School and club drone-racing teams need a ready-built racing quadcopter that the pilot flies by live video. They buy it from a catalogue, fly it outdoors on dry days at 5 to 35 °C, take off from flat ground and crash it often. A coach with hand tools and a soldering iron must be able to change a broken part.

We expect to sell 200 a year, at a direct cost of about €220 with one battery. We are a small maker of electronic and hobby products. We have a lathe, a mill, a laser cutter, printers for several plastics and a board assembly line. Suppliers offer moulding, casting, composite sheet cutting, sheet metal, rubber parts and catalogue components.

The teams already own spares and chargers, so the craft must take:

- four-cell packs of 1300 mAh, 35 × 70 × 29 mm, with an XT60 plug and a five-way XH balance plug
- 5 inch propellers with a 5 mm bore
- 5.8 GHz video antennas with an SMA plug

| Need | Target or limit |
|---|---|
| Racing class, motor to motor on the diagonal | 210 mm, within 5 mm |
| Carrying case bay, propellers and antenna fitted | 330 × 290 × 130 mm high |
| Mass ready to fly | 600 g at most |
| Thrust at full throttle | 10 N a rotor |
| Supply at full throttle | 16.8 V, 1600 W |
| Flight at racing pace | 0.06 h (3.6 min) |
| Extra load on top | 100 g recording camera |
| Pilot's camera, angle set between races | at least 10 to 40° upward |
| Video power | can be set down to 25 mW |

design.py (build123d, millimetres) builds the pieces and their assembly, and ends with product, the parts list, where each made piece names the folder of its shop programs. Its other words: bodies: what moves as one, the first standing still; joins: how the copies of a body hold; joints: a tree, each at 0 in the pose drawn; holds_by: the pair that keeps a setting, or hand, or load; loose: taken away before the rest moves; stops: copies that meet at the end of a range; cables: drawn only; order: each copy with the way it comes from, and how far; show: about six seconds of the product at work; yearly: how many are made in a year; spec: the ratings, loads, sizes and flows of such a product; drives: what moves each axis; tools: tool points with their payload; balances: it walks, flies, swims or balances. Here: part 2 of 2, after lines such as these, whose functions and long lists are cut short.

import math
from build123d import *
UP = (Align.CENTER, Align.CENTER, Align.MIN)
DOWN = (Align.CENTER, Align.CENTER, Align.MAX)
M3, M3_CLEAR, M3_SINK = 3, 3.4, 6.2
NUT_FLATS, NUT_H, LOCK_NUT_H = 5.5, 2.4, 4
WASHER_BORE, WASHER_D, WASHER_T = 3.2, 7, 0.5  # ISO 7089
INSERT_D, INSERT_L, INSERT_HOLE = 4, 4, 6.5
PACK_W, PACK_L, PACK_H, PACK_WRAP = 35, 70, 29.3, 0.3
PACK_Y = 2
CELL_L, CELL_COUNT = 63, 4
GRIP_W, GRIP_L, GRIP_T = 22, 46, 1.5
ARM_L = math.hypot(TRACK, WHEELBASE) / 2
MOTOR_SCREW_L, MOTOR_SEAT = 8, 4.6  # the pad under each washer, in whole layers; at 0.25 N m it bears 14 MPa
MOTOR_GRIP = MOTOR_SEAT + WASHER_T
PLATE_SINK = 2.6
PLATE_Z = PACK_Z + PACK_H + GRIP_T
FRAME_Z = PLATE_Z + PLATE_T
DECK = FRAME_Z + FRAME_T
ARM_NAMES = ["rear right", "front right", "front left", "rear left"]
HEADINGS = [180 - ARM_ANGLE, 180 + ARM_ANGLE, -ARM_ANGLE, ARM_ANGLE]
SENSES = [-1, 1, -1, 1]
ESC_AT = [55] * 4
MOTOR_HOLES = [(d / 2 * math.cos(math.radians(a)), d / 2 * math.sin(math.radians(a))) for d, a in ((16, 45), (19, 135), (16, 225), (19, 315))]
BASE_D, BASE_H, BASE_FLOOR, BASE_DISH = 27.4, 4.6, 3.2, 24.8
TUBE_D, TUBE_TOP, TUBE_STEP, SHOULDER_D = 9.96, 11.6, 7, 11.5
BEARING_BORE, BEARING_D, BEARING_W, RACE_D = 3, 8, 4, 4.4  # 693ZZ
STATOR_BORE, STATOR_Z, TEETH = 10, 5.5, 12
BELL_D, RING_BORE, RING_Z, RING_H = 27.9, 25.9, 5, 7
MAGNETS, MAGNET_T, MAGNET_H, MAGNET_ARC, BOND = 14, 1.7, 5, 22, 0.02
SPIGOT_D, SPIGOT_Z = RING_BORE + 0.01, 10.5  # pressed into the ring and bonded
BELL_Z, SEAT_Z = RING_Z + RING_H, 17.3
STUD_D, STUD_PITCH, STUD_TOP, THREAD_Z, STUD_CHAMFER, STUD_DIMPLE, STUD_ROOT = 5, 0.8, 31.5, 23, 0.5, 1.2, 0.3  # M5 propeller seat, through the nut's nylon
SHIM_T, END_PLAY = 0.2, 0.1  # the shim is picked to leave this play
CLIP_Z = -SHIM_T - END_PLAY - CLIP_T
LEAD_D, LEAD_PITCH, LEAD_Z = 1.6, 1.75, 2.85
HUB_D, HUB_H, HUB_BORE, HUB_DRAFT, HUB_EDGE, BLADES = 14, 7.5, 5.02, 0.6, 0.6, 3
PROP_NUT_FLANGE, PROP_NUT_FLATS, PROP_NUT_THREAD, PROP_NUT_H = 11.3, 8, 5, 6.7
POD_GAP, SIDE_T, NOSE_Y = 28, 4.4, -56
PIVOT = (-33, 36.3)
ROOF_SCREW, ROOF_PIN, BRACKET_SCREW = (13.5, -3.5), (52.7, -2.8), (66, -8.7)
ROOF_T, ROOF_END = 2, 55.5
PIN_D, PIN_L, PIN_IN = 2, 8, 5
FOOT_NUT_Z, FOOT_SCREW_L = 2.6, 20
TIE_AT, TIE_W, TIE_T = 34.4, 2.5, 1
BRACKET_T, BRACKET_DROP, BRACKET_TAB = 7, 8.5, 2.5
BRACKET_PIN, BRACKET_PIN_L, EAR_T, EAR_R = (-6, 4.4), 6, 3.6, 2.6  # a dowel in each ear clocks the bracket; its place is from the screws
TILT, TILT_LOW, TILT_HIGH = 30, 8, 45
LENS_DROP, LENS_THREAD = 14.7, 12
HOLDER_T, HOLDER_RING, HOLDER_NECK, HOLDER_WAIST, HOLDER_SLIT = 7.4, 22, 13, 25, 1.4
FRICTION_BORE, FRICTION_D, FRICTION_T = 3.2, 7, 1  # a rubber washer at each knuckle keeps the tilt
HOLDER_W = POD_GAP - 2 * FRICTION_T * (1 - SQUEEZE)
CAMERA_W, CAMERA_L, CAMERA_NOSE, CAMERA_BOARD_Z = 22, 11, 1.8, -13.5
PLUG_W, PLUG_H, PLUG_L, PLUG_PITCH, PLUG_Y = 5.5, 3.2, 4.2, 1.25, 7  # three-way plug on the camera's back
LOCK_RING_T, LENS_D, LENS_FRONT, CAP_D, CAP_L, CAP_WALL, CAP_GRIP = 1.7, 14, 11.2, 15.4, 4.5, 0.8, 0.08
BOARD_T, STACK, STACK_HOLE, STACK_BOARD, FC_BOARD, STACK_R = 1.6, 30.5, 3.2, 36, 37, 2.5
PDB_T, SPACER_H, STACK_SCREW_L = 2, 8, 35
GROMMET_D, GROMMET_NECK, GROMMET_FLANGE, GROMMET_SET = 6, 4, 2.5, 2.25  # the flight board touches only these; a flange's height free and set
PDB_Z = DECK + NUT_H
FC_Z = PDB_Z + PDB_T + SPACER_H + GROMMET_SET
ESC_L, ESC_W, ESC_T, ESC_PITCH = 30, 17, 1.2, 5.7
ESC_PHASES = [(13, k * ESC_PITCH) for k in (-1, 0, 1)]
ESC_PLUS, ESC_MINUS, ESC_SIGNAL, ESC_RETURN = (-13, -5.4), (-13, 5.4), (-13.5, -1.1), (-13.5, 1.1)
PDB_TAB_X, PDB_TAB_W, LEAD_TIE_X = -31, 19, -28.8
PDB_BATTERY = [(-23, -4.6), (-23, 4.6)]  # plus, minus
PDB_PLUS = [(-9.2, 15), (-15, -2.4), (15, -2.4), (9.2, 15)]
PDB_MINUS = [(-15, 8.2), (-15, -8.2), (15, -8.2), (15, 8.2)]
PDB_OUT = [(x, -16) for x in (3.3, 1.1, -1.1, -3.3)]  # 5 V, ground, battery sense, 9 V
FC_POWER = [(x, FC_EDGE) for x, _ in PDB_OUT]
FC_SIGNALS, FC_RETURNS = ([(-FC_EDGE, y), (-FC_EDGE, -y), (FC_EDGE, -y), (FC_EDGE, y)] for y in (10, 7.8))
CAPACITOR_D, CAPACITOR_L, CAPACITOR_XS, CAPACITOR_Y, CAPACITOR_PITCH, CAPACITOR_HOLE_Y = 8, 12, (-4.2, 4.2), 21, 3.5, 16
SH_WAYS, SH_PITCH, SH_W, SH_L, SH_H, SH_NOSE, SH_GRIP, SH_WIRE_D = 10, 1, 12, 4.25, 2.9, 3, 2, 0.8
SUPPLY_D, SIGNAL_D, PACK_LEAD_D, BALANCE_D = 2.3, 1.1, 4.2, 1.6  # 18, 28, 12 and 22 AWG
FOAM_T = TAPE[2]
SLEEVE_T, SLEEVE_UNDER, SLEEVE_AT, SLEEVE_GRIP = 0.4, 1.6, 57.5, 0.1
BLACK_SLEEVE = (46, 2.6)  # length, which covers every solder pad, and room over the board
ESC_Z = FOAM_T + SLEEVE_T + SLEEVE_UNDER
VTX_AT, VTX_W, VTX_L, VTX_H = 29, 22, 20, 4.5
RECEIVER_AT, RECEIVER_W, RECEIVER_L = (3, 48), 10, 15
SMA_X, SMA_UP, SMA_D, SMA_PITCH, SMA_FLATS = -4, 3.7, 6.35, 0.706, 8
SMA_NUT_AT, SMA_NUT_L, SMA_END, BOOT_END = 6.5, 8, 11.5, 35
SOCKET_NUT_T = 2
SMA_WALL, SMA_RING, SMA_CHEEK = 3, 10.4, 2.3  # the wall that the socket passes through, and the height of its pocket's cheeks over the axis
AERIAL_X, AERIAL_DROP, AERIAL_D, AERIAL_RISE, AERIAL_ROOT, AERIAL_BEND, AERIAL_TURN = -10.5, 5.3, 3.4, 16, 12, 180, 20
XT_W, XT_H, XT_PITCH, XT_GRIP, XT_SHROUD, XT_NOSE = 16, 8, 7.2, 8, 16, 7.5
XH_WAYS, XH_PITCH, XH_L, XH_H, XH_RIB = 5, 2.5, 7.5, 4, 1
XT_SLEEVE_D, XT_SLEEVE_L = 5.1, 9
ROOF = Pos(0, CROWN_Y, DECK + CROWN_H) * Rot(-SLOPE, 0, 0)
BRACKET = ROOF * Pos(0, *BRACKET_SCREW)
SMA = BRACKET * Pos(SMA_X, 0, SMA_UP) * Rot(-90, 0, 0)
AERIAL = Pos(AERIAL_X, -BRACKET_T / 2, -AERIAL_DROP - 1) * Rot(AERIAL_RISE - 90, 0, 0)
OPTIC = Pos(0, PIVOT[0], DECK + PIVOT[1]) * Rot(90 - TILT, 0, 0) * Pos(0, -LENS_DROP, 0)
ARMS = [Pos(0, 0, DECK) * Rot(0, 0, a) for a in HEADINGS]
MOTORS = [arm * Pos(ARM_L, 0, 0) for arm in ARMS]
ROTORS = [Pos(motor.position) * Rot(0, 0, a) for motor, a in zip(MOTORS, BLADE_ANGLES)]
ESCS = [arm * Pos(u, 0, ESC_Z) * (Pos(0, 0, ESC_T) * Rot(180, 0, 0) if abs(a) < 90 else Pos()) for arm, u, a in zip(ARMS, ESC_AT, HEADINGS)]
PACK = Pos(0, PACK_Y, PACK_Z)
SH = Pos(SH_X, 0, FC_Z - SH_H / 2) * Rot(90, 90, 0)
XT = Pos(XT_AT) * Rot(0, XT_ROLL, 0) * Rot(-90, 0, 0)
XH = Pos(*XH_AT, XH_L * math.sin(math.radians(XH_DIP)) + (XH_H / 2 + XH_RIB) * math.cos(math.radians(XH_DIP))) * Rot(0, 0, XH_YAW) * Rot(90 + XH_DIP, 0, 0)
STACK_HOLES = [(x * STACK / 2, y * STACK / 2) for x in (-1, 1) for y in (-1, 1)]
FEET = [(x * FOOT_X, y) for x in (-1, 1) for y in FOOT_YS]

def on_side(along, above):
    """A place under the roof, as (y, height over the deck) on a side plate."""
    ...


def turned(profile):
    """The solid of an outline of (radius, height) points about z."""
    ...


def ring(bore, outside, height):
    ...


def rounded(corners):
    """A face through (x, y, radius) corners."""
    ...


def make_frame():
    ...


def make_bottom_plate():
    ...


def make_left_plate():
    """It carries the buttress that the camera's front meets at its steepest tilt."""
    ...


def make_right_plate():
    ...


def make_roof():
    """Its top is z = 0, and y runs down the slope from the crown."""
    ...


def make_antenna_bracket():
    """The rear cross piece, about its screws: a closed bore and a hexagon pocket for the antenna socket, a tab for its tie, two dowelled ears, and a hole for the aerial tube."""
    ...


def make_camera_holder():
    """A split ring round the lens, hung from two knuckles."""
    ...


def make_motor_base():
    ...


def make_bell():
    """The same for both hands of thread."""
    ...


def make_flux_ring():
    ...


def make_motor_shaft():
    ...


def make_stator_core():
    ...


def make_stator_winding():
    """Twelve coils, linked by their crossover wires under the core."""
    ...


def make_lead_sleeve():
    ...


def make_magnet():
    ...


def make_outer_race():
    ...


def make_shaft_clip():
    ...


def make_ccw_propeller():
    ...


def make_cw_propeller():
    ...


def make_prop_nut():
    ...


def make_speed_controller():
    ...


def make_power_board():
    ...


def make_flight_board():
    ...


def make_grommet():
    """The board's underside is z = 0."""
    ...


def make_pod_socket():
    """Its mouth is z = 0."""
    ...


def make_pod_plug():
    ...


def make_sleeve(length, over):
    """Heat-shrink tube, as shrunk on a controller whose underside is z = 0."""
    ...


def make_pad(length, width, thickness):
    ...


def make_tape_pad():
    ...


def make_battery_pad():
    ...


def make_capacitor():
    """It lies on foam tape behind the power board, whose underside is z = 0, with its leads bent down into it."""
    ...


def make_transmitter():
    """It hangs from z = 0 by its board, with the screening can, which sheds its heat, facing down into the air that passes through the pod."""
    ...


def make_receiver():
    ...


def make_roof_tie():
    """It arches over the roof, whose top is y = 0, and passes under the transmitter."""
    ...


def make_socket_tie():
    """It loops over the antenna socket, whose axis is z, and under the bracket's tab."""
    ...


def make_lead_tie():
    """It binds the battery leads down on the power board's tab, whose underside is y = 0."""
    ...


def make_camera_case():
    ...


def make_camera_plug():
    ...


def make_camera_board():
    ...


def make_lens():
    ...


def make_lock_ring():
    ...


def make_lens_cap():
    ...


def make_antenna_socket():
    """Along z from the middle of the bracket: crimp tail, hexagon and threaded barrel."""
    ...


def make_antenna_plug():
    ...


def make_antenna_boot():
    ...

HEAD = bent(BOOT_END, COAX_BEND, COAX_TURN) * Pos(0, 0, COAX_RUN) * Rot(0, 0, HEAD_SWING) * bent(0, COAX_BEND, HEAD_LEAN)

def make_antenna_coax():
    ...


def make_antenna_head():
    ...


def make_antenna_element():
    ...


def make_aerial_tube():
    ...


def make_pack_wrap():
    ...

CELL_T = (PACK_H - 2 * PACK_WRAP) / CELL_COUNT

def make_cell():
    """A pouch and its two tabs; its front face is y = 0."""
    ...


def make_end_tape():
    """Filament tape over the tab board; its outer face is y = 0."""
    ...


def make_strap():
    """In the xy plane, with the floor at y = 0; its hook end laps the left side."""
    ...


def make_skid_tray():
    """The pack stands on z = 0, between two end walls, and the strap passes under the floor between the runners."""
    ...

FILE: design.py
def xt_outline(less=0):
    w, h = XT_W / 2 - less, XT_H / 2 - less
    return rounded([(w, -h, 0.5), (w, h, 0.5), (2.5 - w, h, 0), (-w, h - 2.5, 0), (-w, 2.5 - h, 0), (2.5 - w, -h, 0)])


def make_battery_plug():
    with BuildPart() as plug:
        extrude(xt_outline(), XT_GRIP, dir=(0, 0, 1))
        extrude(xt_outline(0.9), XT_GRIP + XT_NOSE, dir=(0, 0, 1))
        with GridLocations(XT_PITCH, 0, 2, 1):
            Cylinder(2.7, 2, align=UP, mode=Mode.SUBTRACT)
    return plug.part


def make_craft_plug():
    with BuildPart() as plug:
        extrude(xt_outline(), XT_SHROUD, dir=(0, 0, 1))
        extrude(xt_outline(0.9), XT_NOSE, dir=(0, 0, 1), mode=Mode.SUBTRACT)
        with Locations((0, 0, XT_SHROUD)):
            with GridLocations(XT_PITCH, 0, 2, 1):
                Cylinder(2.5, 2, align=DOWN, mode=Mode.SUBTRACT)
    return plug.part


def make_balance_plug():
    width = XH_WAYS * XH_PITCH + 0.6
    with BuildPart() as plug:
        Box(width, XH_H, XH_L, align=UP)
        with Locations((0, 0.4, 0)):
            Box(width + 1.6, XH_H + 0.8, 0.8, align=UP)
        with GridLocations(XH_PITCH, 0, XH_WAYS, 1):
            Box(1.8, 2.4, 2, align=UP, mode=Mode.SUBTRACT)
        with Locations((0, XH_H / 2, XH_L)):
            with GridLocations(XH_PITCH, 0, XH_WAYS, 1):
                Box(1, 2.4, 3.6, align=DOWN, mode=Mode.SUBTRACT)
        # Two ribs key it in its socket
        with Locations((0, -(XH_H + XH_RIB) / 2, XH_L)):
            with GridLocations((XH_WAYS - 1) * XH_PITCH, 0, 2, 1):
                Box(0.8, XH_RIB, XH_L - 2, align=DOWN)
    return plug.part


# ---------------------------------------------------------------- Screws and nuts

def make_pan_screw(length):
    with BuildPart() as screw:
        Cylinder(2.8, 2.4, align=UP)
        fillet(screw.edges().sort_by(Axis.Z)[-1], 1.2)
        add(turned([(0, 0), (M3 / 2, 0), (M3 / 2, 0.35 - length), (M3 / 2 - 0.35, -length), (0, -length)]))
        with BuildSketch(Plane.XY.offset(2.4)):
            Rectangle(3, 0.7)
            Rectangle(0.7, 3)
        extrude(amount=-1.4, mode=Mode.SUBTRACT)
    return screw.part


def make_cap_screw(length):
    with BuildPart() as screw:
        add(turned([(0, 3), (2.5, 3), (2.75, 2.7), (2.75, 0), (M3 / 2, 0), (M3 / 2, 0.35 - length), (M3 / 2 - 0.35, -length), (0, -length)]))
        with BuildSketch(Plane.XY.offset(3)):
            RegularPolygon(1.25, 6, major_radius=False)
        extrude(amount=-1.6, mode=Mode.SUBTRACT)
    return screw.part


def make_nut(thread=M3, flats=NUT_FLATS, height=NUT_H):
    with BuildPart() as nut:
        with BuildSketch():
            RegularPolygon(flats / 2, 6, major_radius=False)
            Circle(thread / 2, mode=Mode.SUBTRACT)
        extrude(amount=height)
    return nut.part


def make_lock_nut():
    with BuildPart() as nut:
        add(make_nut())
        add(turned([(M3 / 2, NUT_H), (2.6, NUT_H), (2.6, LOCK_NUT_H - 0.4), (2.2, LOCK_NUT_H), (M3 / 2, LOCK_NUT_H)]))
    return nut.part


def make_pin(length):
    r = PIN_D / 2
    return turned([(0, 0), (r - 0.2, 0), (r, 0.2), (r, length - 0.2), (r - 0.2, length), (0, length)])


def from_sides(width, *spots):
    """The axes of cross screws on the right and on the left, with z outward."""
    return [Pos(side * width / 2, y, DECK + z) * Rot(0, 90 * side, 0) for y, z in spots for side in (-1, 1)]


POD_W, AT_ROOF, AT_BRACKET = POD_GAP + 2 * SIDE_T, on_side(*ROOF_SCREW), on_side(*BRACKET_SCREW)
BEARING_ZS = (0, TUBE_TOP - BEARING_W)
CW, CCW = ([k for k, sense in enumerate(SENSES) if sense == way] for way in (-1, 1))
NUT_SEAT = Pos(0, 0, SEAT_Z + HUB_H)
FROM_BELOW = Rot(180, 0, 0)
CELLS_Y = PACK_L / 2 - PACK_WRAP - CELL_L

if __name__ == "__main__":
    base, bell, flux_ring, shaft, magnet = make_motor_base(), make_bell(), make_flux_ring(), make_motor_shaft(), make_magnet()
    core, winding, lead_sleeve, clip = make_stator_core(), make_stator_winding(), make_lead_sleeve(), make_shaft_clip()
    outer_race, inner_race, shim = make_outer_race(), ring(BEARING_BORE, RACE_D, BEARING_W), ring(BEARING_BORE + 0.1, RACE_D, SHIM_T)
    cw_propeller, ccw_propeller, prop_nut = make_cw_propeller(), make_ccw_propeller(), make_prop_nut()
    nut_insert = ring(STUD_D, PROP_NUT_FLATS - 1.6, PROP_NUT_H - PROP_NUT_THREAD - 0.1)
    controller, tape_pad, black_sleeve, cell = make_speed_controller(), make_tape_pad(), make_sleeve(*BLACK_SLEEVE), make_cell()
    motor_screw, side_screw, foot_screw, stack_screw = make_cap_screw(MOTOR_SCREW_L), make_pan_screw(10), make_pan_screw(FOOT_SCREW_L), make_pan_screw(STACK_SCREW_L)
    nut, pin, bracket_pin, spacer, grommet = make_nut(), make_pin(PIN_L), make_pin(BRACKET_PIN_L), make_nut(height=SPACER_H), make_grommet()
    washer, capacitor, plug_sleeve = ring(WASHER_BORE, WASHER_D, WASHER_T), make_capacitor(), ring(PACK_LEAD_D + 0.1, XT_SLEEVE_D, XT_SLEEVE_L)
    lock_nut, bracket_screw, friction_washer = make_lock_nut(), make_pan_screw(8), ring(FRICTION_BORE, FRICTION_D, FRICTION_T)
    insert = turned([(M3 / 2, 0), (M3 / 2, -INSERT_L), (INSERT_D / 2, -INSERT_L), (INSERT_D / 2, 0)])
    assembly = Compound(children=[
        Pos(0, 0, FRAME_Z) * make_frame(),  # Frame-1
        Pos(0, 0, PLATE_Z) * make_bottom_plate(),  # Bottom plate-1
        Pos(POD_GAP / 2, 0, DECK) * make_left_plate(),  # Left plate-1
        Pos(-POD_GAP / 2, 0, DECK) * make_right_plate(),  # Right plate-1
        ROOF * make_roof(),  # Roof-1
        BRACKET * make_antenna_bracket(),  # Antenna bracket-1
        OPTIC * make_camera_holder(),  # Camera holder-1
        *[place * insert for place in from_sides(HOLDER_W, PIVOT) + from_sides(POD_GAP, AT_ROOF, AT_BRACKET)],  # Insert
        *[place * friction_washer for place in from_sides(HOLDER_W, PIVOT)],  # Friction washer
        *[place * side_screw for place in from_sides(POD_W, PIVOT, AT_ROOF)],  # Side screw
        *[place * bracket_screw for place in from_sides(POD_W, AT_BRACKET)],  # Bracket screw
        *[ROOF * Pos(side * (POD_GAP / 2 - PIN_IN), *ROOF_PIN) * Rot(0, 90 * side, 0) * pin for side in (-1, 1)],  # Roof pin
        *[BRACKET * Pos(side * (POD_GAP - BRACKET_PIN_L) / 2, *BRACKET_PIN) * Rot(0, 90 * side, 0) * bracket_pin for side in (-1, 1)],  # Bracket pin
        *[Pos(x, y, PLATE_Z + PLATE_SINK) * FROM_BELOW * foot_screw for x, y in FEET],  # Foot screw
        *[Pos(x, y, DECK + FOOT_NUT_Z) * lock_nut for x, y in FEET],  # Foot nut
        *[motor * base for motor in MOTORS],  # Motor base
        *[motor * Pos(0, 0, STATOR_Z) * core for motor in MOTORS],  # Stator core
        *[motor * Pos(0, 0, STATOR_Z) * winding for motor in MOTORS],  # Stator winding
        *[motor * lead_sleeve for motor in MOTORS],  # Lead sleeve
        *[motor * Pos(0, 0, z) * outer_race for motor in MOTORS for z in BEARING_ZS],  # Bearing outer ring
        *[motor * Pos(0, 0, z) * inner_race for motor in MOTORS for z in BEARING_ZS],  # Bearing inner ring
        *[motor * Pos(x, y, -MOTOR_GRIP) * FROM_BELOW * motor_screw for motor in MOTORS for x, y in MOTOR_HOLES],  # Motor screw
        *[motor * Pos(x, y, -MOTOR_GRIP) * washer for motor in MOTORS for x, y in MOTOR_HOLES],  # Motor washer
        *[ROTORS[k] * bell for k in CW],  # CW bell
        *[ROTORS[k] * bell for k in CCW],  # CCW bell
        *[rotor * Pos(0, 0, RING_Z) * flux_ring for rotor in ROTORS],  # Flux ring
        *[rotor * Rot(0, 0, 360 / MAGNETS * k) * Pos(0, 0, SPIGOT_Z - MAGNET_H) * magnet for rotor in ROTORS for k in range(MAGNETS)],  # Magnet
        *[rotor * shaft for rotor in ROTORS],  # Motor shaft
        *[rotor * Pos(0, 0, -SHIM_T) * shim for rotor in ROTORS],  # Shim
        *[motor * Pos(0, 0, CLIP_Z) * clip for motor in MOTORS],  # Shaft clip
        *[ROTORS[k] * Pos(0, 0, SEAT_Z) * cw_propeller for k in CW],  # CW propeller
        *[ROTORS[k] * Pos(0, 0, SEAT_Z) * ccw_propeller for k in CCW],  # CCW propeller
        *[ROTORS[k] * NUT_SEAT * prop_nut for k in CW],  # Black nut
        *[ROTORS[k] * NUT_SEAT * prop_nut for k in CCW],  # Blue nut
        *[ROTORS[k] * NUT_SEAT * Pos(0, 0, PROP_NUT_THREAD) * nut_insert for k in CW],  # Black nut insert
        *[ROTORS[k] * NUT_SEAT * Pos(0, 0, PROP_NUT_THREAD) * nut_insert for k in CCW],  # Blue nut insert
        *[place * controller for place in ESCS],  # Speed controller
        *[arm * Pos(SLEEVE_AT, 0, ESC_Z) * black_sleeve for arm in ARMS],  # Black sleeve
        *[arm * Pos(u, 0, 0) * Rot(0, 0, 90) * tape_pad for arm, u in zip(ARMS, ESC_AT)],  # Tape pad
        *[Pos(x, y, PLATE_Z + PLATE_SINK) * FROM_BELOW * stack_screw for x, y in STACK_HOLES],  # Stack screw
        *[Pos(x, y, DECK) * nut for x, y in STACK_HOLES],  # Stack nut
        *[Pos(x, y, PDB_Z + PDB_T) * spacer for x, y in STACK_HOLES],  # Stack spacer
        *[Pos(x, y, FC_Z) * grommet for x, y in STACK_HOLES],  # Damping ring
        *[Pos(x, y, FC_Z + BOARD_T + GROMMET_SET) * lock_nut for x, y in STACK_HOLES],  # Stack lock nut
        Pos(0, 0, PDB_Z) * make_power_board(),  # Power board-1
        *[Pos(x, 0, PDB_Z) * capacitor for x in CAPACITOR_XS],  # Capacitor
        Pos(LEAD_TIE_X, 0, PDB_Z) * Rot(90, 90, 0) * make_lead_tie(),  # Lead tie-1
        Pos(0, 0, FC_Z) * make_flight_board(),  # Flight board-1
        SH * make_pod_socket(),  # Pod socket-1
        SH * make_pod_plug(),  # Pod plug-1
        *[ROOF * Pos(x, y, -ROOF_T - FOAM_T) * tape_pad for x, y in ((0, VTX_AT), RECEIVER_AT)],  # Tape pad
        Pos(0, CAPACITOR_Y + CAPACITOR_L / 2, DECK) * Rot(0, 0, 90) * tape_pad,  # Tape pad-7
        ROOF * Pos(0, VTX_AT, -ROOF_T - FOAM_T) * make_transmitter(),  # Video transmitter-1
        ROOF * Pos(*RECEIVER_AT, -ROOF_T - FOAM_T) * make_receiver(),  # Receiver-1
        ROOF * Pos(0, TIE_AT, 0) * Rot(90, 0, 0) * make_roof_tie(),  # Roof tie-1
        OPTIC * make_camera_case(),  # Camera case-1
        OPTIC * Pos(0, 0, CAMERA_BOARD_Z) * make_camera_board(),  # Camera board-1
        OPTIC * Pos(0, PLUG_Y, CAMERA_BOARD_Z) * make_camera_plug(),  # Camera plug-1
        OPTIC * make_lens(),  # Lens-1
        OPTIC * Pos(0, 0, HOLDER_T / 2) * make_lock_ring(),  # Lens lock ring-1
        OPTIC * Pos(0, 0, LENS_FRONT) * make_lens_cap(),  # Lens cap-1
        SMA * make_antenna_socket(),  # Antenna socket-1
        SMA * Pos(0, 0, -BRACKET_T / 2 - 1.1) * make_socket_tie(),  # Socket tie-1
        SMA * Pos(0, 0, BRACKET_T / 2) * make_nut(SMA_D, SMA_FLATS, SOCKET_NUT_T),  # Socket nut-1
        SMA * Pos(0, 0, SMA_NUT_AT) * make_antenna_plug(),  # Antenna plug-1
        SMA * make_antenna_boot(),  # Antenna boot-1
        SMA * make_antenna_coax(),  # Antenna coax-1
        SMA * HEAD * make_antenna_head(),  # Antenna head-1
        SMA * HEAD * make_antenna_element(),  # Antenna element-1
        BRACKET * AERIAL * make_aerial_tube(),  # Aerial tube-1
        Pos(0, 0, PLATE_Z - GRIP_T) * make_battery_pad(),  # Battery pad-1
        PACK * make_pack_wrap(),  # Battery wrap-1
        *[PACK * Pos(0, CELLS_Y, PACK_WRAP + CELL_T * (k + 0.5)) * cell for k in range(CELL_COUNT)],  # Battery cell
        PACK * Pos(0, CELLS_Y - 1.5, PACK_H / 2) * Rot(90, 0, 0) * make_pad(PACK_W - 5, PACK_H - 4, 1),  # Battery tab board-1
        PACK * Pos(0, PACK_WRAP - PACK_L / 2, PACK_H / 2) * make_end_tape(),  # Battery end tape-1
        PACK * make_skid_tray(),  # Skid tray-1
        Pos(0, PACK_Y, 0) * Rot(90, 0, 0) * make_strap(),  # Battery strap-1
        XT * make_battery_plug(),  # Battery plug-1
        XT * Pos(-XT_PITCH / 2, 0, 2 - XT_SLEEVE_L) * plug_sleeve,  # Black lead sleeve-1
        XT * Pos(XT_PITCH / 2, 0, 2 - XT_SLEEVE_L) * plug_sleeve,  # Red lead sleeve-1
        XT * Pos(0, 0, XT_GRIP) * make_craft_plug(),  # Craft plug-1
        XH * make_balance_plug(),  # Balance plug-1
    ])


def at(place, x=0, y=0, z=0):
    return [round(v, 3) for v in (place * Pos(x, y, z)).position]


def toward(place, x=0, y=0, z=1):
    return [round(v, 5) for v in (place * Pos(x, y, z)).position - place.position]


def copies(piece, count, group=0):
    """The names of one group of count copies."""
    return [f"{piece}-{group * count + k + 1}" for k in range(count)]


def handed(k, clockwise, anticlockwise):
    return f"{clockwise if SENSES[k] < 0 else anticlockwise}-{k // 2 + 1}"


def thread(male, d, pitch, start, end):
    return [{"male": male, "d": d, "pitch": pitch, "from": [0, 0, start], "to": [0, 0, end]}]


def made(folder, material, finish, **more):
    return {"folder": folder, "material": material, "finish": finish, **more}


def bought(name, material, finish, grams, **more):
    return {"bought": name, "material": material, "finish": finish, "grams": grams, **more}


BLACK, BLUE, GREEN = "#161616 plastic", "#1668b8 anodised aluminium", "#62c030 plastic"
MOTOR = "brushless outrunner motor 2205, 12 slots, 14 magnets, 2300 rpm/V, 16.8 V 28 A, balanced, in pairs with left- and right-hand studs"
PROPELLER = "three-blade propeller, 5 inch, 5 mm bore"
LEFT_NUT, RIGHT_NUT = "flanged nylon-insert nut M5, left-hand", "flanged nylon-insert nut M5"
CAMERA = "FPV camera 22 mm, 600 TVL, 5 to 17 V 0.1 A"
ANTENNA = "video antenna 5.8 GHz, circular, SMA plug"
BATTERY = "LiPo battery pack 4S 14.8 V 1300 mAh 95C"
STUD_THREAD = thread(True, STUD_D, STUD_PITCH, STUD_TOP, THREAD_Z)
NUT_THREAD = thread(False, STUD_D, STUD_PITCH, 0, PROP_NUT_THREAD)
FOOT_THREADS = [{"male": False, "d": M3, "pitch": 0.5, "from": [round(x, 3), round(y, 3), 0], "to": [round(x, 3), round(y, 3), BASE_FLOOR]} for x, y in MOTOR_HOLES]

PIECES = {
    "Frame": made("frame", "PETG", BLACK),
    "Bottom plate": made("bottom_plate", "PETG", BLACK),
    "Left plate": made("left_plate", "PETG", BLACK),
    "Right plate": made("right_plate", "PETG", BLACK),
    "Roof": made("roof", "PETG", BLACK),
    "Antenna bracket": made("antenna_bracket", "PETG", BLACK),
    "Camera holder": made("camera_holder", "PETG", BLACK),
    "Skid tray": made("skid_tray", "PA6", BLACK),
    "Speed controller": made("speed_controller", "FR4", BLACK),
    "Power board": made("power_board", "FR4", BLACK),
    "Flight board": made("flight_board", "FR4", BLACK),
    # The foam pads are cut from tape that sticks on both sides
    "Tape pad": made("tape_pad", "foam", "black foam"),
    "Battery pad": made("battery_pad", "rubber", "black rubber"),
    "Insert": {"bought": "INSERT M3x4"},
    "Side screw": {"bought": "ISO7045 M3x10", "finish": "stainless steel"},
    "Bracket screw": {"bought": "ISO7045 M3x8", "finish": "stainless steel"},
    "Friction washer": bought(f"flat rubber washer {FRICTION_BORE}x{FRICTION_D}x{FRICTION_T}", "rubber EPDM", "black rubber", 0.04),
    "Roof pin": {"bought": f"ISO2338 {PIN_D}x{PIN_L}"},
    "Bracket pin": {"bought": f"ISO2338 {PIN_D}x{BRACKET_PIN_L}"},
    "Foot screw": {"bought": f"ISO7045 M3x{FOOT_SCREW_L}"},
    "Foot nut": {"bought": "ISO10511 M3"},
    "Motor screw": {"bought": f"ISO4762 M3x{MOTOR_SCREW_L}", "finish": "blackened steel"},
    "Motor washer": {"bought": "ISO7089 M3"},
    "Motor base": bought(MOTOR, "aluminium", BLUE, 5.1, threads=FOOT_THREADS),
    "CW bell": bought(MOTOR, "aluminium", BLUE, 4.5, threads=STUD_THREAD),
    "CCW bell": bought(MOTOR, "aluminium", BLUE, 4.5, threads=STUD_THREAD),
    "Flux ring": bought(MOTOR, "steel", "blackened steel", 4.6),
    "Motor shaft": bought(MOTOR, "hardened stainless steel", "stainless steel", 1),
    "Shaft clip": bought(MOTOR, "spring steel", "blackened steel", 0.09),
    "Shim": bought(MOTOR, "brass", "brass", 0.01),
    "Stator core": bought(MOTOR, "electrical steel", "#4d5a52 paint", 6.5),
    "Stator winding": bought(MOTOR, "copper", "copper", 4),
    "Magnet": bought(MOTOR, "neodymium N48H", "nickel", 0.3),
    "Lead sleeve": bought(MOTOR, "polyolefin", "#2a2a2c plastic", 0.05, flexible=True),
    "Bearing outer ring": bought(MOTOR, "steel", "steel", 0.6),
    "Bearing inner ring": bought(MOTOR, "steel", "steel", 0.25),
    "CW propeller": bought(f"{PROPELLER}, clockwise", "PC", GREEN, 4.1),
    "CCW propeller": bought(f"{PROPELLER}, anticlockwise", "PC", GREEN, 4.1),
    "Black nut": bought(LEFT_NUT, "aluminium", "#1c1a1a anodised aluminium", 0.7, threads=NUT_THREAD),
    "Blue nut": bought(RIGHT_NUT, "aluminium", BLUE, 0.7, threads=NUT_THREAD),
    "Black nut insert": bought(LEFT_NUT, "nylon", "#c8d0dc plastic", 0.03),
    "Blue nut insert": bought(RIGHT_NUT, "nylon", "#c8d0dc plastic", 0.03),
    "Black sleeve": bought("heat-shrink tube 15 mm, black", "polyolefin", "#38383a rubber", 0.9, flexible=True),
    "Stack screw": {"bought": f"ISO7045 M3x{STACK_SCREW_L}", "finish": "blackened steel"},
    "Stack nut": bought("nylon nut M3", "nylon", BLACK, 0.05, threads=thread(False, M3, 0.5, 0, NUT_H)),
    "Stack spacer": bought(f"nylon hexagon spacer M3x{SPACER_H}, tapped through", "nylon", BLACK, 0.17, threads=thread(False, M3, 0.5, 0, SPACER_H)),
    "Damping ring": bought(f"silicone grommet M3 for a {GROMMET_NECK} mm hole, 30 Shore A", "silicone", "#b03030 rubber", 0.12),
    "Stack lock nut": {"bought": "ISO10511 M3", "finish": "blackened steel"},
    "Capacitor": bought("polymer capacitor 330 uF 25 V, 18 milliohm, 4.6 A ripple", "aluminium", "#22262e plastic", 1.2),
    "Pod socket": bought("JST SH socket, 10 ways, side entry", "nylon", "#f0ece0 plastic", 0.2),
    "Pod plug": bought("JST SH plug, 10 ways", "nylon", "#f0ece0 plastic", 0.1),
    "Video transmitter": bought("video transmitter 5.8 GHz 25 to 200 mW, with pit mode and control input, 7 to 24 V 0.2 A", "FR4", "#20409a plastic", 4),
    "Receiver": bought("radio receiver 2.4 GHz, SBUS, 5 V 0.03 A", "FR4", "#1f6a38 plastic", 1.2),
    "Roof tie": bought("cable tie 2.5 mm, black", "nylon", BLACK, 0.25, flexible=True),
    "Lead tie": bought("cable tie 2.5 mm, black", "nylon", BLACK, 0.2, flexible=True),
    "Socket tie": bought("cable tie 2 mm, natural", "nylon", "#eeeae0 plastic", 0.15, flexible=True),
    "Camera case": bought(CAMERA, "ABS", BLACK, 3, threads=thread(False, LENS_THREAD, 0.5, -HOLDER_T / 2, -HOLDER_T / 2 - CAMERA_NOSE - 5)),
    "Camera board": bought(CAMERA, "FR4", "#1f6a38 plastic", 2),
    "Camera plug": bought("wire plug 1.25 mm, 3 ways", "nylon", "#f0ece0 plastic", 0.1),
    "Lens": bought("lens M12x0.5, 2.5 mm", "aluminium", BLACK, 4.5, threads=thread(True, LENS_THREAD, 0.5, -9.5, HOLDER_T / 2 + LOCK_RING_T + 0.3)),
    "Lens lock ring": bought("lens lock ring M12x0.5", "aluminium", BLACK, 0.3, threads=thread(False, LENS_THREAD, 0.5, 0, LOCK_RING_T)),
    "Lens cap": bought("lens cap 14 mm", "LDPE", "#2c2826 plastic", 0.25),
    "Antenna socket": bought("SMA socket on a coaxial pigtail", "brass", "gold", 3, threads=thread(True, SMA_D, SMA_PITCH, SMA_END, BRACKET_T / 2 - SMA_WALL + 1)),
    "Socket nut": bought("SMA bulkhead nut 1/4-36", "brass", "gold", 0.4, threads=thread(False, SMA_D, SMA_PITCH, 0, SOCKET_NUT_T)),
    "Antenna plug": bought(ANTENNA, "brass", "gold", 2.5, threads=thread(False, SMA_D, SMA_PITCH, 0, SMA_END - SMA_NUT_AT)),
    "Antenna boot": bought(ANTENNA, "PVC", BLACK, 0.5),
    "Antenna coax": bought(ANTENNA, "copper", "#e03020 plastic", 2.5),
    "Antenna head": bought(ANTENNA, "ABS", "#1e1c1a plastic", 3.8),
    "Antenna element": bought(ANTENNA, "FR4", "copper", 1.7),
    "Aerial tube": bought("aerial tube 3.4 mm", "PA6", "#2a2826 plastic", 0.5),
    "Battery wrap": bought(BATTERY, "PVC", "#1c1e34 plastic", 4, flexible=True),
    "Battery cell": bought(BATTERY, "aluminium", "aluminium", 34),
    "Battery tab board": bought(BATTERY, "FR4", "#5a4420 plastic", 3),
    "Battery end tape": bought(BATTERY, "PET", "#9a8458 plastic", 0.5),
    "Battery strap": bought("hook-and-loop strap 15 x 200", "fabric", "black fabric", 3),
    "Battery plug": bought("XT60 plug, female, 60 A", "nylon", "#e8b818 plastic", 3.5),
    "Black lead sleeve": bought("heat-shrink tube 6 mm, black", "polyolefin", "#242424 rubber", 0.06, flexible=True),
    "Red lead sleeve": bought("heat-shrink tube 6 mm, red", "polyolefin", "#c8401c rubber", 0.06, flexible=True),
    "Craft plug": bought("XT60 plug, male, 60 A", "nylon", "#e8b818 plastic", 3.5),
    "Balance plug": bought("JST XH plug, 5 ways", "nylon", "#f0ece0 plastic", 0.5),
}

BELLS = [handed(k, "CW bell", "CCW bell") for k in range(4)]
PROPELLERS = [handed(k, "CW propeller", "CCW propeller") for k in range(4)]
PROP_NUTS = [[handed(k, "Black nut", "Blue nut"), handed(k, "Black nut insert", "Blue nut insert")] for k in range(4)]
SLEEVES = copies("Black sleeve", 4)
CONTROLLER_PADS, RADIO_PADS = copies("Tape pad", 4), ["Tape pad-5", "Tape pad-6"]
ANTENNA_PARTS = [f"Antenna {part}-1" for part in ("plug", "boot", "coax", "head", "element")]
PLUG_SLEEVES = ["Black lead sleeve-1", "Red lead sleeve-1"]
CROSS_SCREWS = copies("Side screw", 4) + copies("Bracket screw", 2)
ROTOR_NAMES = [f"{name} rotor" for name in ARM_NAMES]
CAP_OFF = 30
ABOVE, BELOW, LEFT, RIGHT = [0, 0, 1], [0, 0, -1], [1, 0, 0], [-1, 0, 0]


def put(names, way=None, travel=30, **more):
    step = {"put": [names] if isinstance(names, str) else names, **more}
    return {**step, "from": way, "travel": travel} if way else step


def rotor_parts(k):
    return [BELLS[k], f"Flux ring-{k + 1}", *copies("Magnet", MAGNETS, k), f"Motor shaft-{k + 1}", *copies("Bearing inner ring", 2, k), f"Shim-{k + 1}", f"Shaft clip-{k + 1}"]

def stator_parts(k):
    return [*[f"{piece}-{k + 1}" for piece in ("Motor base", "Stator core", "Stator winding", "Lead sleeve")], *copies("Bearing outer ring", 2, k)]


def arm_joins(k):
    n = k + 1
    return [*[[screw, f"Motor base-{n}", "glue"] for screw in copies("Motor screw", 4, k)],  # thread lock
            [*PROP_NUTS[k], "crimp"], [CONTROLLER_PADS[k], "Frame-1", "glue"], [SLEEVES[k], CONTROLLER_PADS[k], "glue"],
            [SLEEVES[k], f"Speed controller-{n}", "press"]]  # shrunk on by heat


def arm_steps(k):
    """On the bench, the motor's leads and the four inboard leads are soldered to the bare controller. Only then does the sleeve slide on, over the free inboard leads, to be shrunk."""
    inboard = toward(ARMS[k], -1, 0, 0)
    steps = [put(stator_parts(k) + rotor_parts(k)), put(f"Speed controller-{k + 1}", ABOVE), put(SLEEVES[k], inboard, 50)]
    return [{"group": f"drive {k + 1}", "steps": steps}, put(CONTROLLER_PADS[k], ABOVE), put(f"@drive {k + 1}", ABOVE),
            put(copies("Motor washer", 4, k), BELOW), put(copies("Motor screw", 4, k), BELOW)]


def with_inserts(piece, k):
    right, left = copies("Insert", 2, k)
    return [put(piece), put(right, RIGHT), put(left, LEFT)]


def wire(d, colour, points, start, end, last="frame"):
    """A cable in arcs through points; start and end are its headings there."""
    spots = [Vector(*p) for p in points]
    legs = [b - a for a, b in zip(spots, spots[1:])]
    ways = [Vector(*start), *[a / a.length ** 2 + b / b.length ** 2 for a, b in zip(legs, legs[1:])], Vector(*end)]
    bodies = ["frame"] * (len(spots) - 1) + [last]
    return {"d": d, "finish": f"{colour} rubber", "through": [[b, [round(v, 2) for v in p], [round(v, 3) for v in w.normalized()]] for b, p, w in zip(bodies, spots, ways)]}


RED, DARK, WHITE, YELLOW, GREY = "#d83a1c", "#1a1a1a", "#e8e6e0", "#e0c020", "#808080"
PDB_TOP, FC_TOP, ESC_TOP = PDB_Z + PDB_T, FC_Z + BOARD_T, ESC_Z + ESC_T
FORWARD, BACK = [0, -1, 0], [0, 1, 0]

# Points that the cables pass. A controller's four (plus, minus, signal, return) are given on the left side
REAR_WAYS = [[(18, 22.3, 54.9), (12.2, 19.6, 55)], [(23, 11, 55.5)], [(23.5, 17, 59.5), (21, 12, 64.8)], [(24.5, 14.5, 59.5), (21.5, 9.5, 64.6)]]
FRONT_WAYS = [[(23, -11, 56.5)], [(19.9, -15, 54.5)], [(22.6, -16.5, 59.5), (20.6, -12.5, 64.7)], [(24.2, -17, 60.5), (23.6, -14.6, 64)]]
PACK_WAYS = [[(11.5, -46.5, 25), (0, -54.5, 25), (-19.5, -50, 25)], [(13, -45, 19.5), (1, -53, 18.5), (-17, -48, 18.5)]]
PIGTAIL_WAYS = [[(-27.3, 8.2, 23.7), (-35.1, 16.1, 40.1), (-37, 12.6, 46.4), (-35.2, 3.8, 54), (-30.5, -1.7, 55.5)],
                [(-32.4, 7.4, 24.3), (-35.6, 14.6, 27.2), (-39.2, 16.8, 49.5), (-35.9, 11.6, 54), (-30.5, 6.6, 55.5)]]
# The camera's three make a bow over the flight board, which leaves slack at its steepest tilt
CAMERA_WAYS = [[(9, k - 3.5, 69), (0.5, k + 0.5, 69), (-4 - k, -4, 69), (-0.5 - 1.1 * k, -13, 68.6)] for k in range(3)]
POD_LOOP = 4.5  # radius of the loop in which the pod's leads return from their plug
AERIAL_WAY = [(-7, 8, 73.5), (-10, 18, 66.7)]


def phase_wires(k):
    arm, pad, inward = ARMS[k], ESC_AT[k] + ESC_PHASES[0][0], toward(ARMS[k], -1, 0, 0)
    return [wire(LEAD_D, DARK, [at(arm, ARM_L - 9, j * LEAD_PITCH, LEAD_Z), at(arm, ARM_L - 17.5, j * LEAD_PITCH, LEAD_Z), at(arm, pad + 4, y, ESC_TOP + LEAD_D / 2),
                                at(arm, pad, y, ESC_TOP + LEAD_D / 2)], inward, inward) for j, (_, y) in zip((-1, 0, 1), ESC_PHASES)]


def controller_wires(k):
    """Plus, minus, signal and its return, from a controller into the pod."""
    side, inward, ways = (1 if abs(HEADINGS[k]) < 90 else -1), toward(ARMS[k], -1, 0, 0), REAR_WAYS if 0 < HEADINGS[k] < 180 else FRONT_WAYS
    mouth = SLEEVE_AT - BLACK_SLEEVE[0] / 2
    on_power = [(*spot[k], PDB_TOP + SUPPLY_D / 2) for spot in (PDB_PLUS, PDB_MINUS)]
    on_flight = [(*spot[k], FC_TOP + SIGNAL_D / 2) for spot in (FC_SIGNALS, FC_RETURNS)]
    cables = []
    for d, colour, pad, way, end in zip((SUPPLY_D, SUPPLY_D, SIGNAL_D, SIGNAL_D), (RED, DARK, WHITE, DARK), (ESC_PLUS, ESC_MINUS, ESC_SIGNAL, ESC_RETURN), ways, on_power + on_flight):
        leave = [at(ARMS[k], u, -side * pad[1], ESC_TOP + d / 2) for u in (ESC_AT[k] + pad[0], mouth)]
        via = [(side * x, y, z) for x, y, z in way]
        cables.append(wire(d, colour, [*leave, *via, end], inward, (end[0] - via[-1][0], end[1] - via[-1][1], -1)))
    return cables


def battery_wires():
    tabs = PACK_Y + CELLS_Y - 2.5
    minus, plus = ([at(XT, side * XT_PITCH / 2, 0, z) for z in (1 - XT_SLEEVE_L, 2 - XT_SLEEVE_L, 2, XT_GRIP + XT_SHROUD - 2)] for side in (-1, 1))
    on_tab = [(x, y, PDB_TOP + PACK_LEAD_D / 2) for x, y in PDB_BATTERY]
    return [
        wire(PACK_LEAD_D, DARK, [(13.5, tabs, 25.3), *PACK_WAYS[0], *minus[:3]], (0.25, -1, 0), BACK),
        wire(PACK_LEAD_D, RED, [(14, tabs, 20.6), *PACK_WAYS[1], *plus[:3]], (0.35, -1, 0), BACK),
        wire(PACK_LEAD_D, RED, [plus[3], *PIGTAIL_WAYS[0], on_tab[0]], BACK, (1, -0.1, 0)),
        wire(PACK_LEAD_D, DARK, [minus[3], *PIGTAIL_WAYS[1], on_tab[1]], BACK, LEFT),
        *[wire(BALANCE_D, DARK if j == XH_WAYS - 1 else RED, [(10.5 + 1.1 * j, tabs, 16.9 - 1.5 * (j % 2)), (11 + 1.1 * j, -35, 16.6 - 1.5 * (j % 2)),
                                                              at(XH, (j - 2) * XH_PITCH, 0, -3), at(XH, (j - 2) * XH_PITCH, 0, 2)], FORWARD, toward(XH)) for j in range(XH_WAYS)],
    ]


def pod_lead(way, colour, points, end, last="frame"):
    """From that way of the pod's plug out of the left window, back in over the flight board, and on through points."""
    centre = Pos(at(SH, (way - (SH_WAYS - 1) / 2) * SH_PITCH, POD_LOOP, SH_GRIP + 1))
    loop = [at(centre * Rot(0, -turn, 0), z=-POD_LOOP) for turn in range(0, 181, 45)]
    return wire(SH_WIRE_D, colour, [at(centre, -2, 0, -POD_LOOP), *loop, *points], LEFT, end, last)


def pod_wires():
    under, tube = -ROOF_T - FOAM_T, BRACKET * AERIAL
    return [
        *[wire(SIGNAL_D, colour, [(x, y, PDB_TOP), (x + 0.5, y + 3, PDB_TOP + 5), (x + 4, 0, PDB_TOP + 5.1), (u + 0.5, v - 3, FC_Z - 5), (u, v, FC_Z)], ABOVE, ABOVE)
          for colour, (x, y), (u, v) in zip((RED, DARK, WHITE, RED), PDB_OUT, FC_POWER)],
        *[pod_lead(k, colour, [*way, at(OPTIC, (1 - k) * PLUG_PITCH, PLUG_Y, CAMERA_BOARD_Z - PLUG_L)], toward(OPTIC), "camera")
          for k, (colour, way) in enumerate(zip((RED, DARK, YELLOW), CAMERA_WAYS))],
        *[pod_lead(3 + k, colour, [(14, k - 2, 72.7), at(ROOF, VTX_W / 2 - 1, VTX_AT - 2.5 + 1.5 * k, under - 1)], toward(ROOF))
          for k, colour in enumerate((RED, DARK, YELLOW, WHITE))],
        *[pod_lead(7 + k, colour, [(10 + k, 6 + k, 71), at(ROOF, 1 + 2.2 * k, RECEIVER_AT[1] + 1, under - 6.5), at(ROOF, 1 + 2.2 * k, RECEIVER_AT[1] + RECEIVER_L / 2 - 0.7, under - 1)], toward(ROOF))
          for k, colour in enumerate((RED, DARK, WHITE))],
        wire(1.4, DARK, [at(ROOF, SMA_X - 4, VTX_AT + VTX_L / 2 - 1.5, under - 1.7), at(ROOF, SMA_X - 3, RECEIVER_AT[1] - 1, under - 4),
                         at(SMA, z=-BRACKET_T / 2 - BRACKET_TAB - 1.5)], toward(SMA), toward(SMA)),
        wire(SIGNAL_D, GREY, [at(ROOF, RECEIVER_AT[0] - RECEIVER_W / 2, RECEIVER_AT[1] - 5, under - 1), *AERIAL_WAY, *[at(tube, z=z) for z in (0, 2, AERIAL_ROOT)]], (-1, 0, -0.6), toward(tube)),
    ]


# Two polymer capacitors and a suppressor diode on the power board take the controllers' 8 A of ripple and their spikes.
# 5 V 2 A from the power board's first converter: the beeper and, through a diode, the flight board (3.3 V 0.15 A from its own regulator) and the receiver.
# USB feeds the last two through a diode of its own, so neither source can feed the other.
# 9 V 0.3 A from the second converter and its LC filter, through the flight board: camera and video transmitter.
# The flight board holds the transmitter in pit mode (0.5 W) until the craft is armed and air passes over it. Camera, transmitter and receiver share the pod's one plug.
# Each motor: three phase wires from the controller on its arm, which senses back-EMF and brakes electrically; no encoder, brake or fan.
# Each controller: signal and return from the flight board, and a heat sensor by which it lowers its current from 80 °C. Gyro and accelerometer sit on the flight board; a sense wire brings it the battery's voltage.
# The pack has no fuse or cut-off, as either would drop the craft: the beeper warns at 14 V, and the two converters and a resistor limit the current in the thin wires.
# Stop: the radio's arming switch or loss of signal, through the receiver; the XT60 plug isolates the craft.
CABLES = [*[cable for k in range(4) for cable in phase_wires(k) + controller_wires(k)], *battery_wires(), *pod_wires()]

product = {
    "name": "FPV racing quadcopter, 210 mm",
    "yearly": 200,
    "pieces": PIECES,
    "bodies": {
        "frame": ["Frame-1"],
        **{ROTOR_NAMES[k]: [*rotor_parts(k), PROPELLERS[k], *PROP_NUTS[k]] for k in range(4)},
        "camera": ["Camera holder-1", *copies("Insert", 2), *copies("Side screw", 2), *copies("Friction washer", 2), "Camera case-1", "Camera board-1", "Camera plug-1", "Lens-1", "Lens lock ring-1"],
        "lens cap": ["Lens cap-1"],
    },
    "joins": [
        *[join for k in range(4) for join in arm_joins(k)],
        *[[insert, piece, "press"] for k, piece in enumerate(("Camera holder-1", "Roof-1", "Antenna bracket-1")) for insert in copies("Insert", 2, k)],  # knurled, and melted in
        *[[pin, "Roof-1", "glue"] for pin in copies("Roof pin", 2)],
        *[[pin, "Antenna bracket-1", "glue"] for pin in copies("Bracket pin", 2)],
        *[[nut, plate, "glue"] for k, plate in enumerate(("Right plate-1", "Left plate-1")) for nut in copies("Foot nut", 2, k)],  # a dab of epoxy on two flats keeps it in its pocket until its screw is in
        *[[screw, insert, "glue"] for screw, insert in zip(CROSS_SCREWS, copies("Insert", 6))],  # a dry patch of thread lock, which doesn't harm the plastic
        *[[pad, "Roof-1", "glue"] for pad in RADIO_PADS],
        ["Video transmitter-1", RADIO_PADS[0], "glue"], ["Receiver-1", RADIO_PADS[1], "glue"],
        ["Roof tie-1", "Video transmitter-1", "tie"], ["Roof tie-1", "Roof-1", "tie"],
        ["Socket tie-1", "Antenna socket-1", "tie"], ["Socket tie-1", "Antenna bracket-1", "tie"],
        ["Aerial tube-1", "Antenna bracket-1", "glue"], ["Camera plug-1", "Camera case-1", "press"],
        ["Pod socket-1", "Flight board-1", "solder"], ["Pod plug-1", "Pod socket-1", "press"],  # held by its friction lock, and pulled out by hand
        *[[can, other, how] for can in copies("Capacitor", 2) for other, how in (("Power board-1", "solder"), ("Tape pad-7", "glue"))],
        *[[sleeve, "Battery plug-1", "glue"] for sleeve in PLUG_SLEEVES],  # shrunk over the solder cups
        ["Tape pad-7", "Frame-1", "glue"], ["Lead tie-1", "Power board-1", "tie"],
        ["Battery pad-1", "Bottom plate-1", "glue"], ["Battery tab board-1", "Battery cell-1", "solder"], ["Battery end tape-1", "Battery wrap-1", "glue"],
        ["Battery strap-1", "Battery wrap-1", "tie"], ["Battery strap-1", "Skid tray-1", "tie"],  # drawn tight and closed by its hooks and loops
        ["Battery plug-1", "Craft plug-1", "press"],  # held by their sprung contacts, and pulled apart by hand
    ],
    "joints": [
        *[{"name": ROTOR_NAMES[k], "type": "hinge", "on": "frame", "moves": ROTOR_NAMES[k], "at": at(MOTORS[k], z=STATOR_Z), "axis": [0, 0, SENSES[k]]} for k in range(4)],
        {"name": "camera tilt", "type": "hinge", "on": "frame", "moves": "camera", "at": at(OPTIC, y=LENS_DROP), "axis": RIGHT,
         "range": [TILT_LOW - TILT, TILT_HIGH - TILT], "holds_by": ["Friction washer-2", "Left plate-1"]},
        # The cap is a light push fit, and is pulled off by hand before a flight
        {"name": "lens cap", "type": "slide", "on": "camera", "moves": "lens cap", "at": at(OPTIC, z=LENS_FRONT), "axis": toward(OPTIC), "range": [0, CAP_OFF], "loose": True},
    ],
    "stops": [{"joint": "camera tilt", "at": TILT_HIGH - TILT, "between": ["Camera case-1", "Left plate-1"]},
              {"joint": "camera tilt", "at": TILT_LOW - TILT, "between": ["Camera case-1", "Roof-1"]}],
    "drives": [{"joint": ROTOR_NAMES[k], "by": [f"Stator core-{k + 1}", copies("Magnet", MAGNETS, k)[0]], "rated": 0.06, "peak": 0.11, "speed": 168000} for k in range(4)],
    "tools": [{"on": "Roof-1", "at": at(ROOF, y=TIE_AT), "payload_kg": 0.1}],
    "balances": True,
    "cables": CABLES,
    "order": [
        put("Frame-1"),
        put("Bottom plate-1", BELOW), put(copies("Stack screw", 4), BELOW, 40), put(copies("Stack nut", 4), ABOVE),
        *[step for k in range(4) for step in arm_steps(k)],
        {"group": "power", "steps": [put("Power board-1"), *[put(can, ABOVE) for can in copies("Capacitor", 2)]]}, put("Tape pad-7", ABOVE), put("@power", ABOVE), put(copies("Stack spacer", 4), ABOVE),
        {"group": "flight", "steps": [put("Flight board-1"), put("Pod socket-1", BELOW), put(copies("Damping ring", 4), ABOVE)]},
        put("@flight", ABOVE), put(copies("Stack lock nut", 4), ABOVE),
        {"group": "camera", "steps": [*with_inserts("Camera holder-1", 0), put(["Camera case-1", "Camera board-1"], toward(OPTIC, z=-1)),
                                      put("Camera plug-1", toward(OPTIC, z=-1)),
                                      {"group": "lens", "steps": [put("Lens-1"), put("Lens lock ring-1", toward(OPTIC, z=-1)), put("Lens cap-1", toward(OPTIC))]},
                                      put("@lens", toward(OPTIC))]},
        {"group": "roof", "steps": [*with_inserts("Roof-1", 1), put("Roof pin-1", RIGHT), put("Roof pin-2", LEFT), put(RADIO_PADS, toward(ROOF, z=-1)),
                                    put(["Video transmitter-1", "Receiver-1"], toward(ROOF, z=-1)), put("Roof tie-1", in_place="tied")]},
        {"group": "tail", "steps": [*with_inserts("Antenna bracket-1", 2), put("Bracket pin-1", RIGHT), put("Bracket pin-2", LEFT),
                                    put("Antenna socket-1", toward(SMA, z=-1)), put("Socket nut-1", toward(SMA)), put("Socket tie-1", in_place="tied")]},
        {"group": "left side", "steps": [put("Left plate-1"), put(copies("Foot nut", 2, 1), RIGHT)]},
        {"group": "pod", "steps": [put("Right plate-1"), put(copies("Foot nut", 2), LEFT), put("@roof", LEFT, 40), put("@tail", LEFT, 40),
                                   put("Friction washer-1", LEFT, 40), put("@camera", LEFT, 40), put(CROSS_SCREWS[::2], RIGHT),
                                   put("Friction washer-2", LEFT), put("@left side", LEFT), put(CROSS_SCREWS[1::2], LEFT)]},
        # The pod is wired on the bench. Its plug goes in through the left window once it is seated, and comes out there before it is lifted
        put("@pod", ABOVE, 60), put(copies("Foot screw", 4), BELOW), put("Pod plug-1", LEFT, 15),
        put("Craft plug-1", RIGHT), put("Lead tie-1", in_place="tied"),
        put("Aerial tube-1", toward(BRACKET * AERIAL)), put(ANTENNA_PARTS, path=[toward(SMA, z=SMA_END - SMA_NUT_AT + 1), [30, 0, 0]]),
        put(PROPELLERS, ABOVE), *[put(nut, ABOVE) for nut in PROP_NUTS],
        {"group": "battery", "steps": [put("Battery cell-1"), *[put(cell, ABOVE) for cell in copies("Battery cell", CELL_COUNT)[1:]],
                                       put(["Battery tab board-1", "Battery end tape-1"], FORWARD), put("Battery wrap-1", in_place="wound")]},  # a sleeve that is shrunk on
        put("Battery pad-1", BELOW), put("@battery", BELOW, 40), put("Skid tray-1", BELOW, 40), put("Battery strap-1", in_place="threaded"),
        {"group": "battery lead", "steps": [put("Battery plug-1"), put(PLUG_SLEEVES, toward(XT, z=-1))]}, put("@battery lead", toward(XT, z=-1)), put("Balance plug-1", FORWARD),
    ],
    "show": [
        {"move": {"lens cap": CAP_OFF}, "seconds": 0.5},
        {"move": {"camera tilt": TILT_LOW - TILT}, "seconds": 0.7},
        {"move": {"camera tilt": TILT_HIGH - TILT}, "seconds": 0.9},
        {"move": {"camera tilt": 0, **{name: 360 for name in ROTOR_NAMES}}, "seconds": 1.2},
        {"move": {name: 1440 - 180 * sense for name, sense in zip(ROTOR_NAMES, SENSES)}, "seconds": 1.6, "steady": True},
        {"move": {name: 2520 for name in ROTOR_NAMES}, "seconds": 1.6, "steady": True},
    ],
    "spec": {"grams": 545, "volts": 16.8, "watts": 1600, "run_hours": 0.06,
             "loads": [{"on": PROPELLERS[k], "newtons": 10, "way": ABOVE, "at": at(MOTORS[k], z=SEAT_Z + HUB_H / 2)} for k in range(4)]},
}
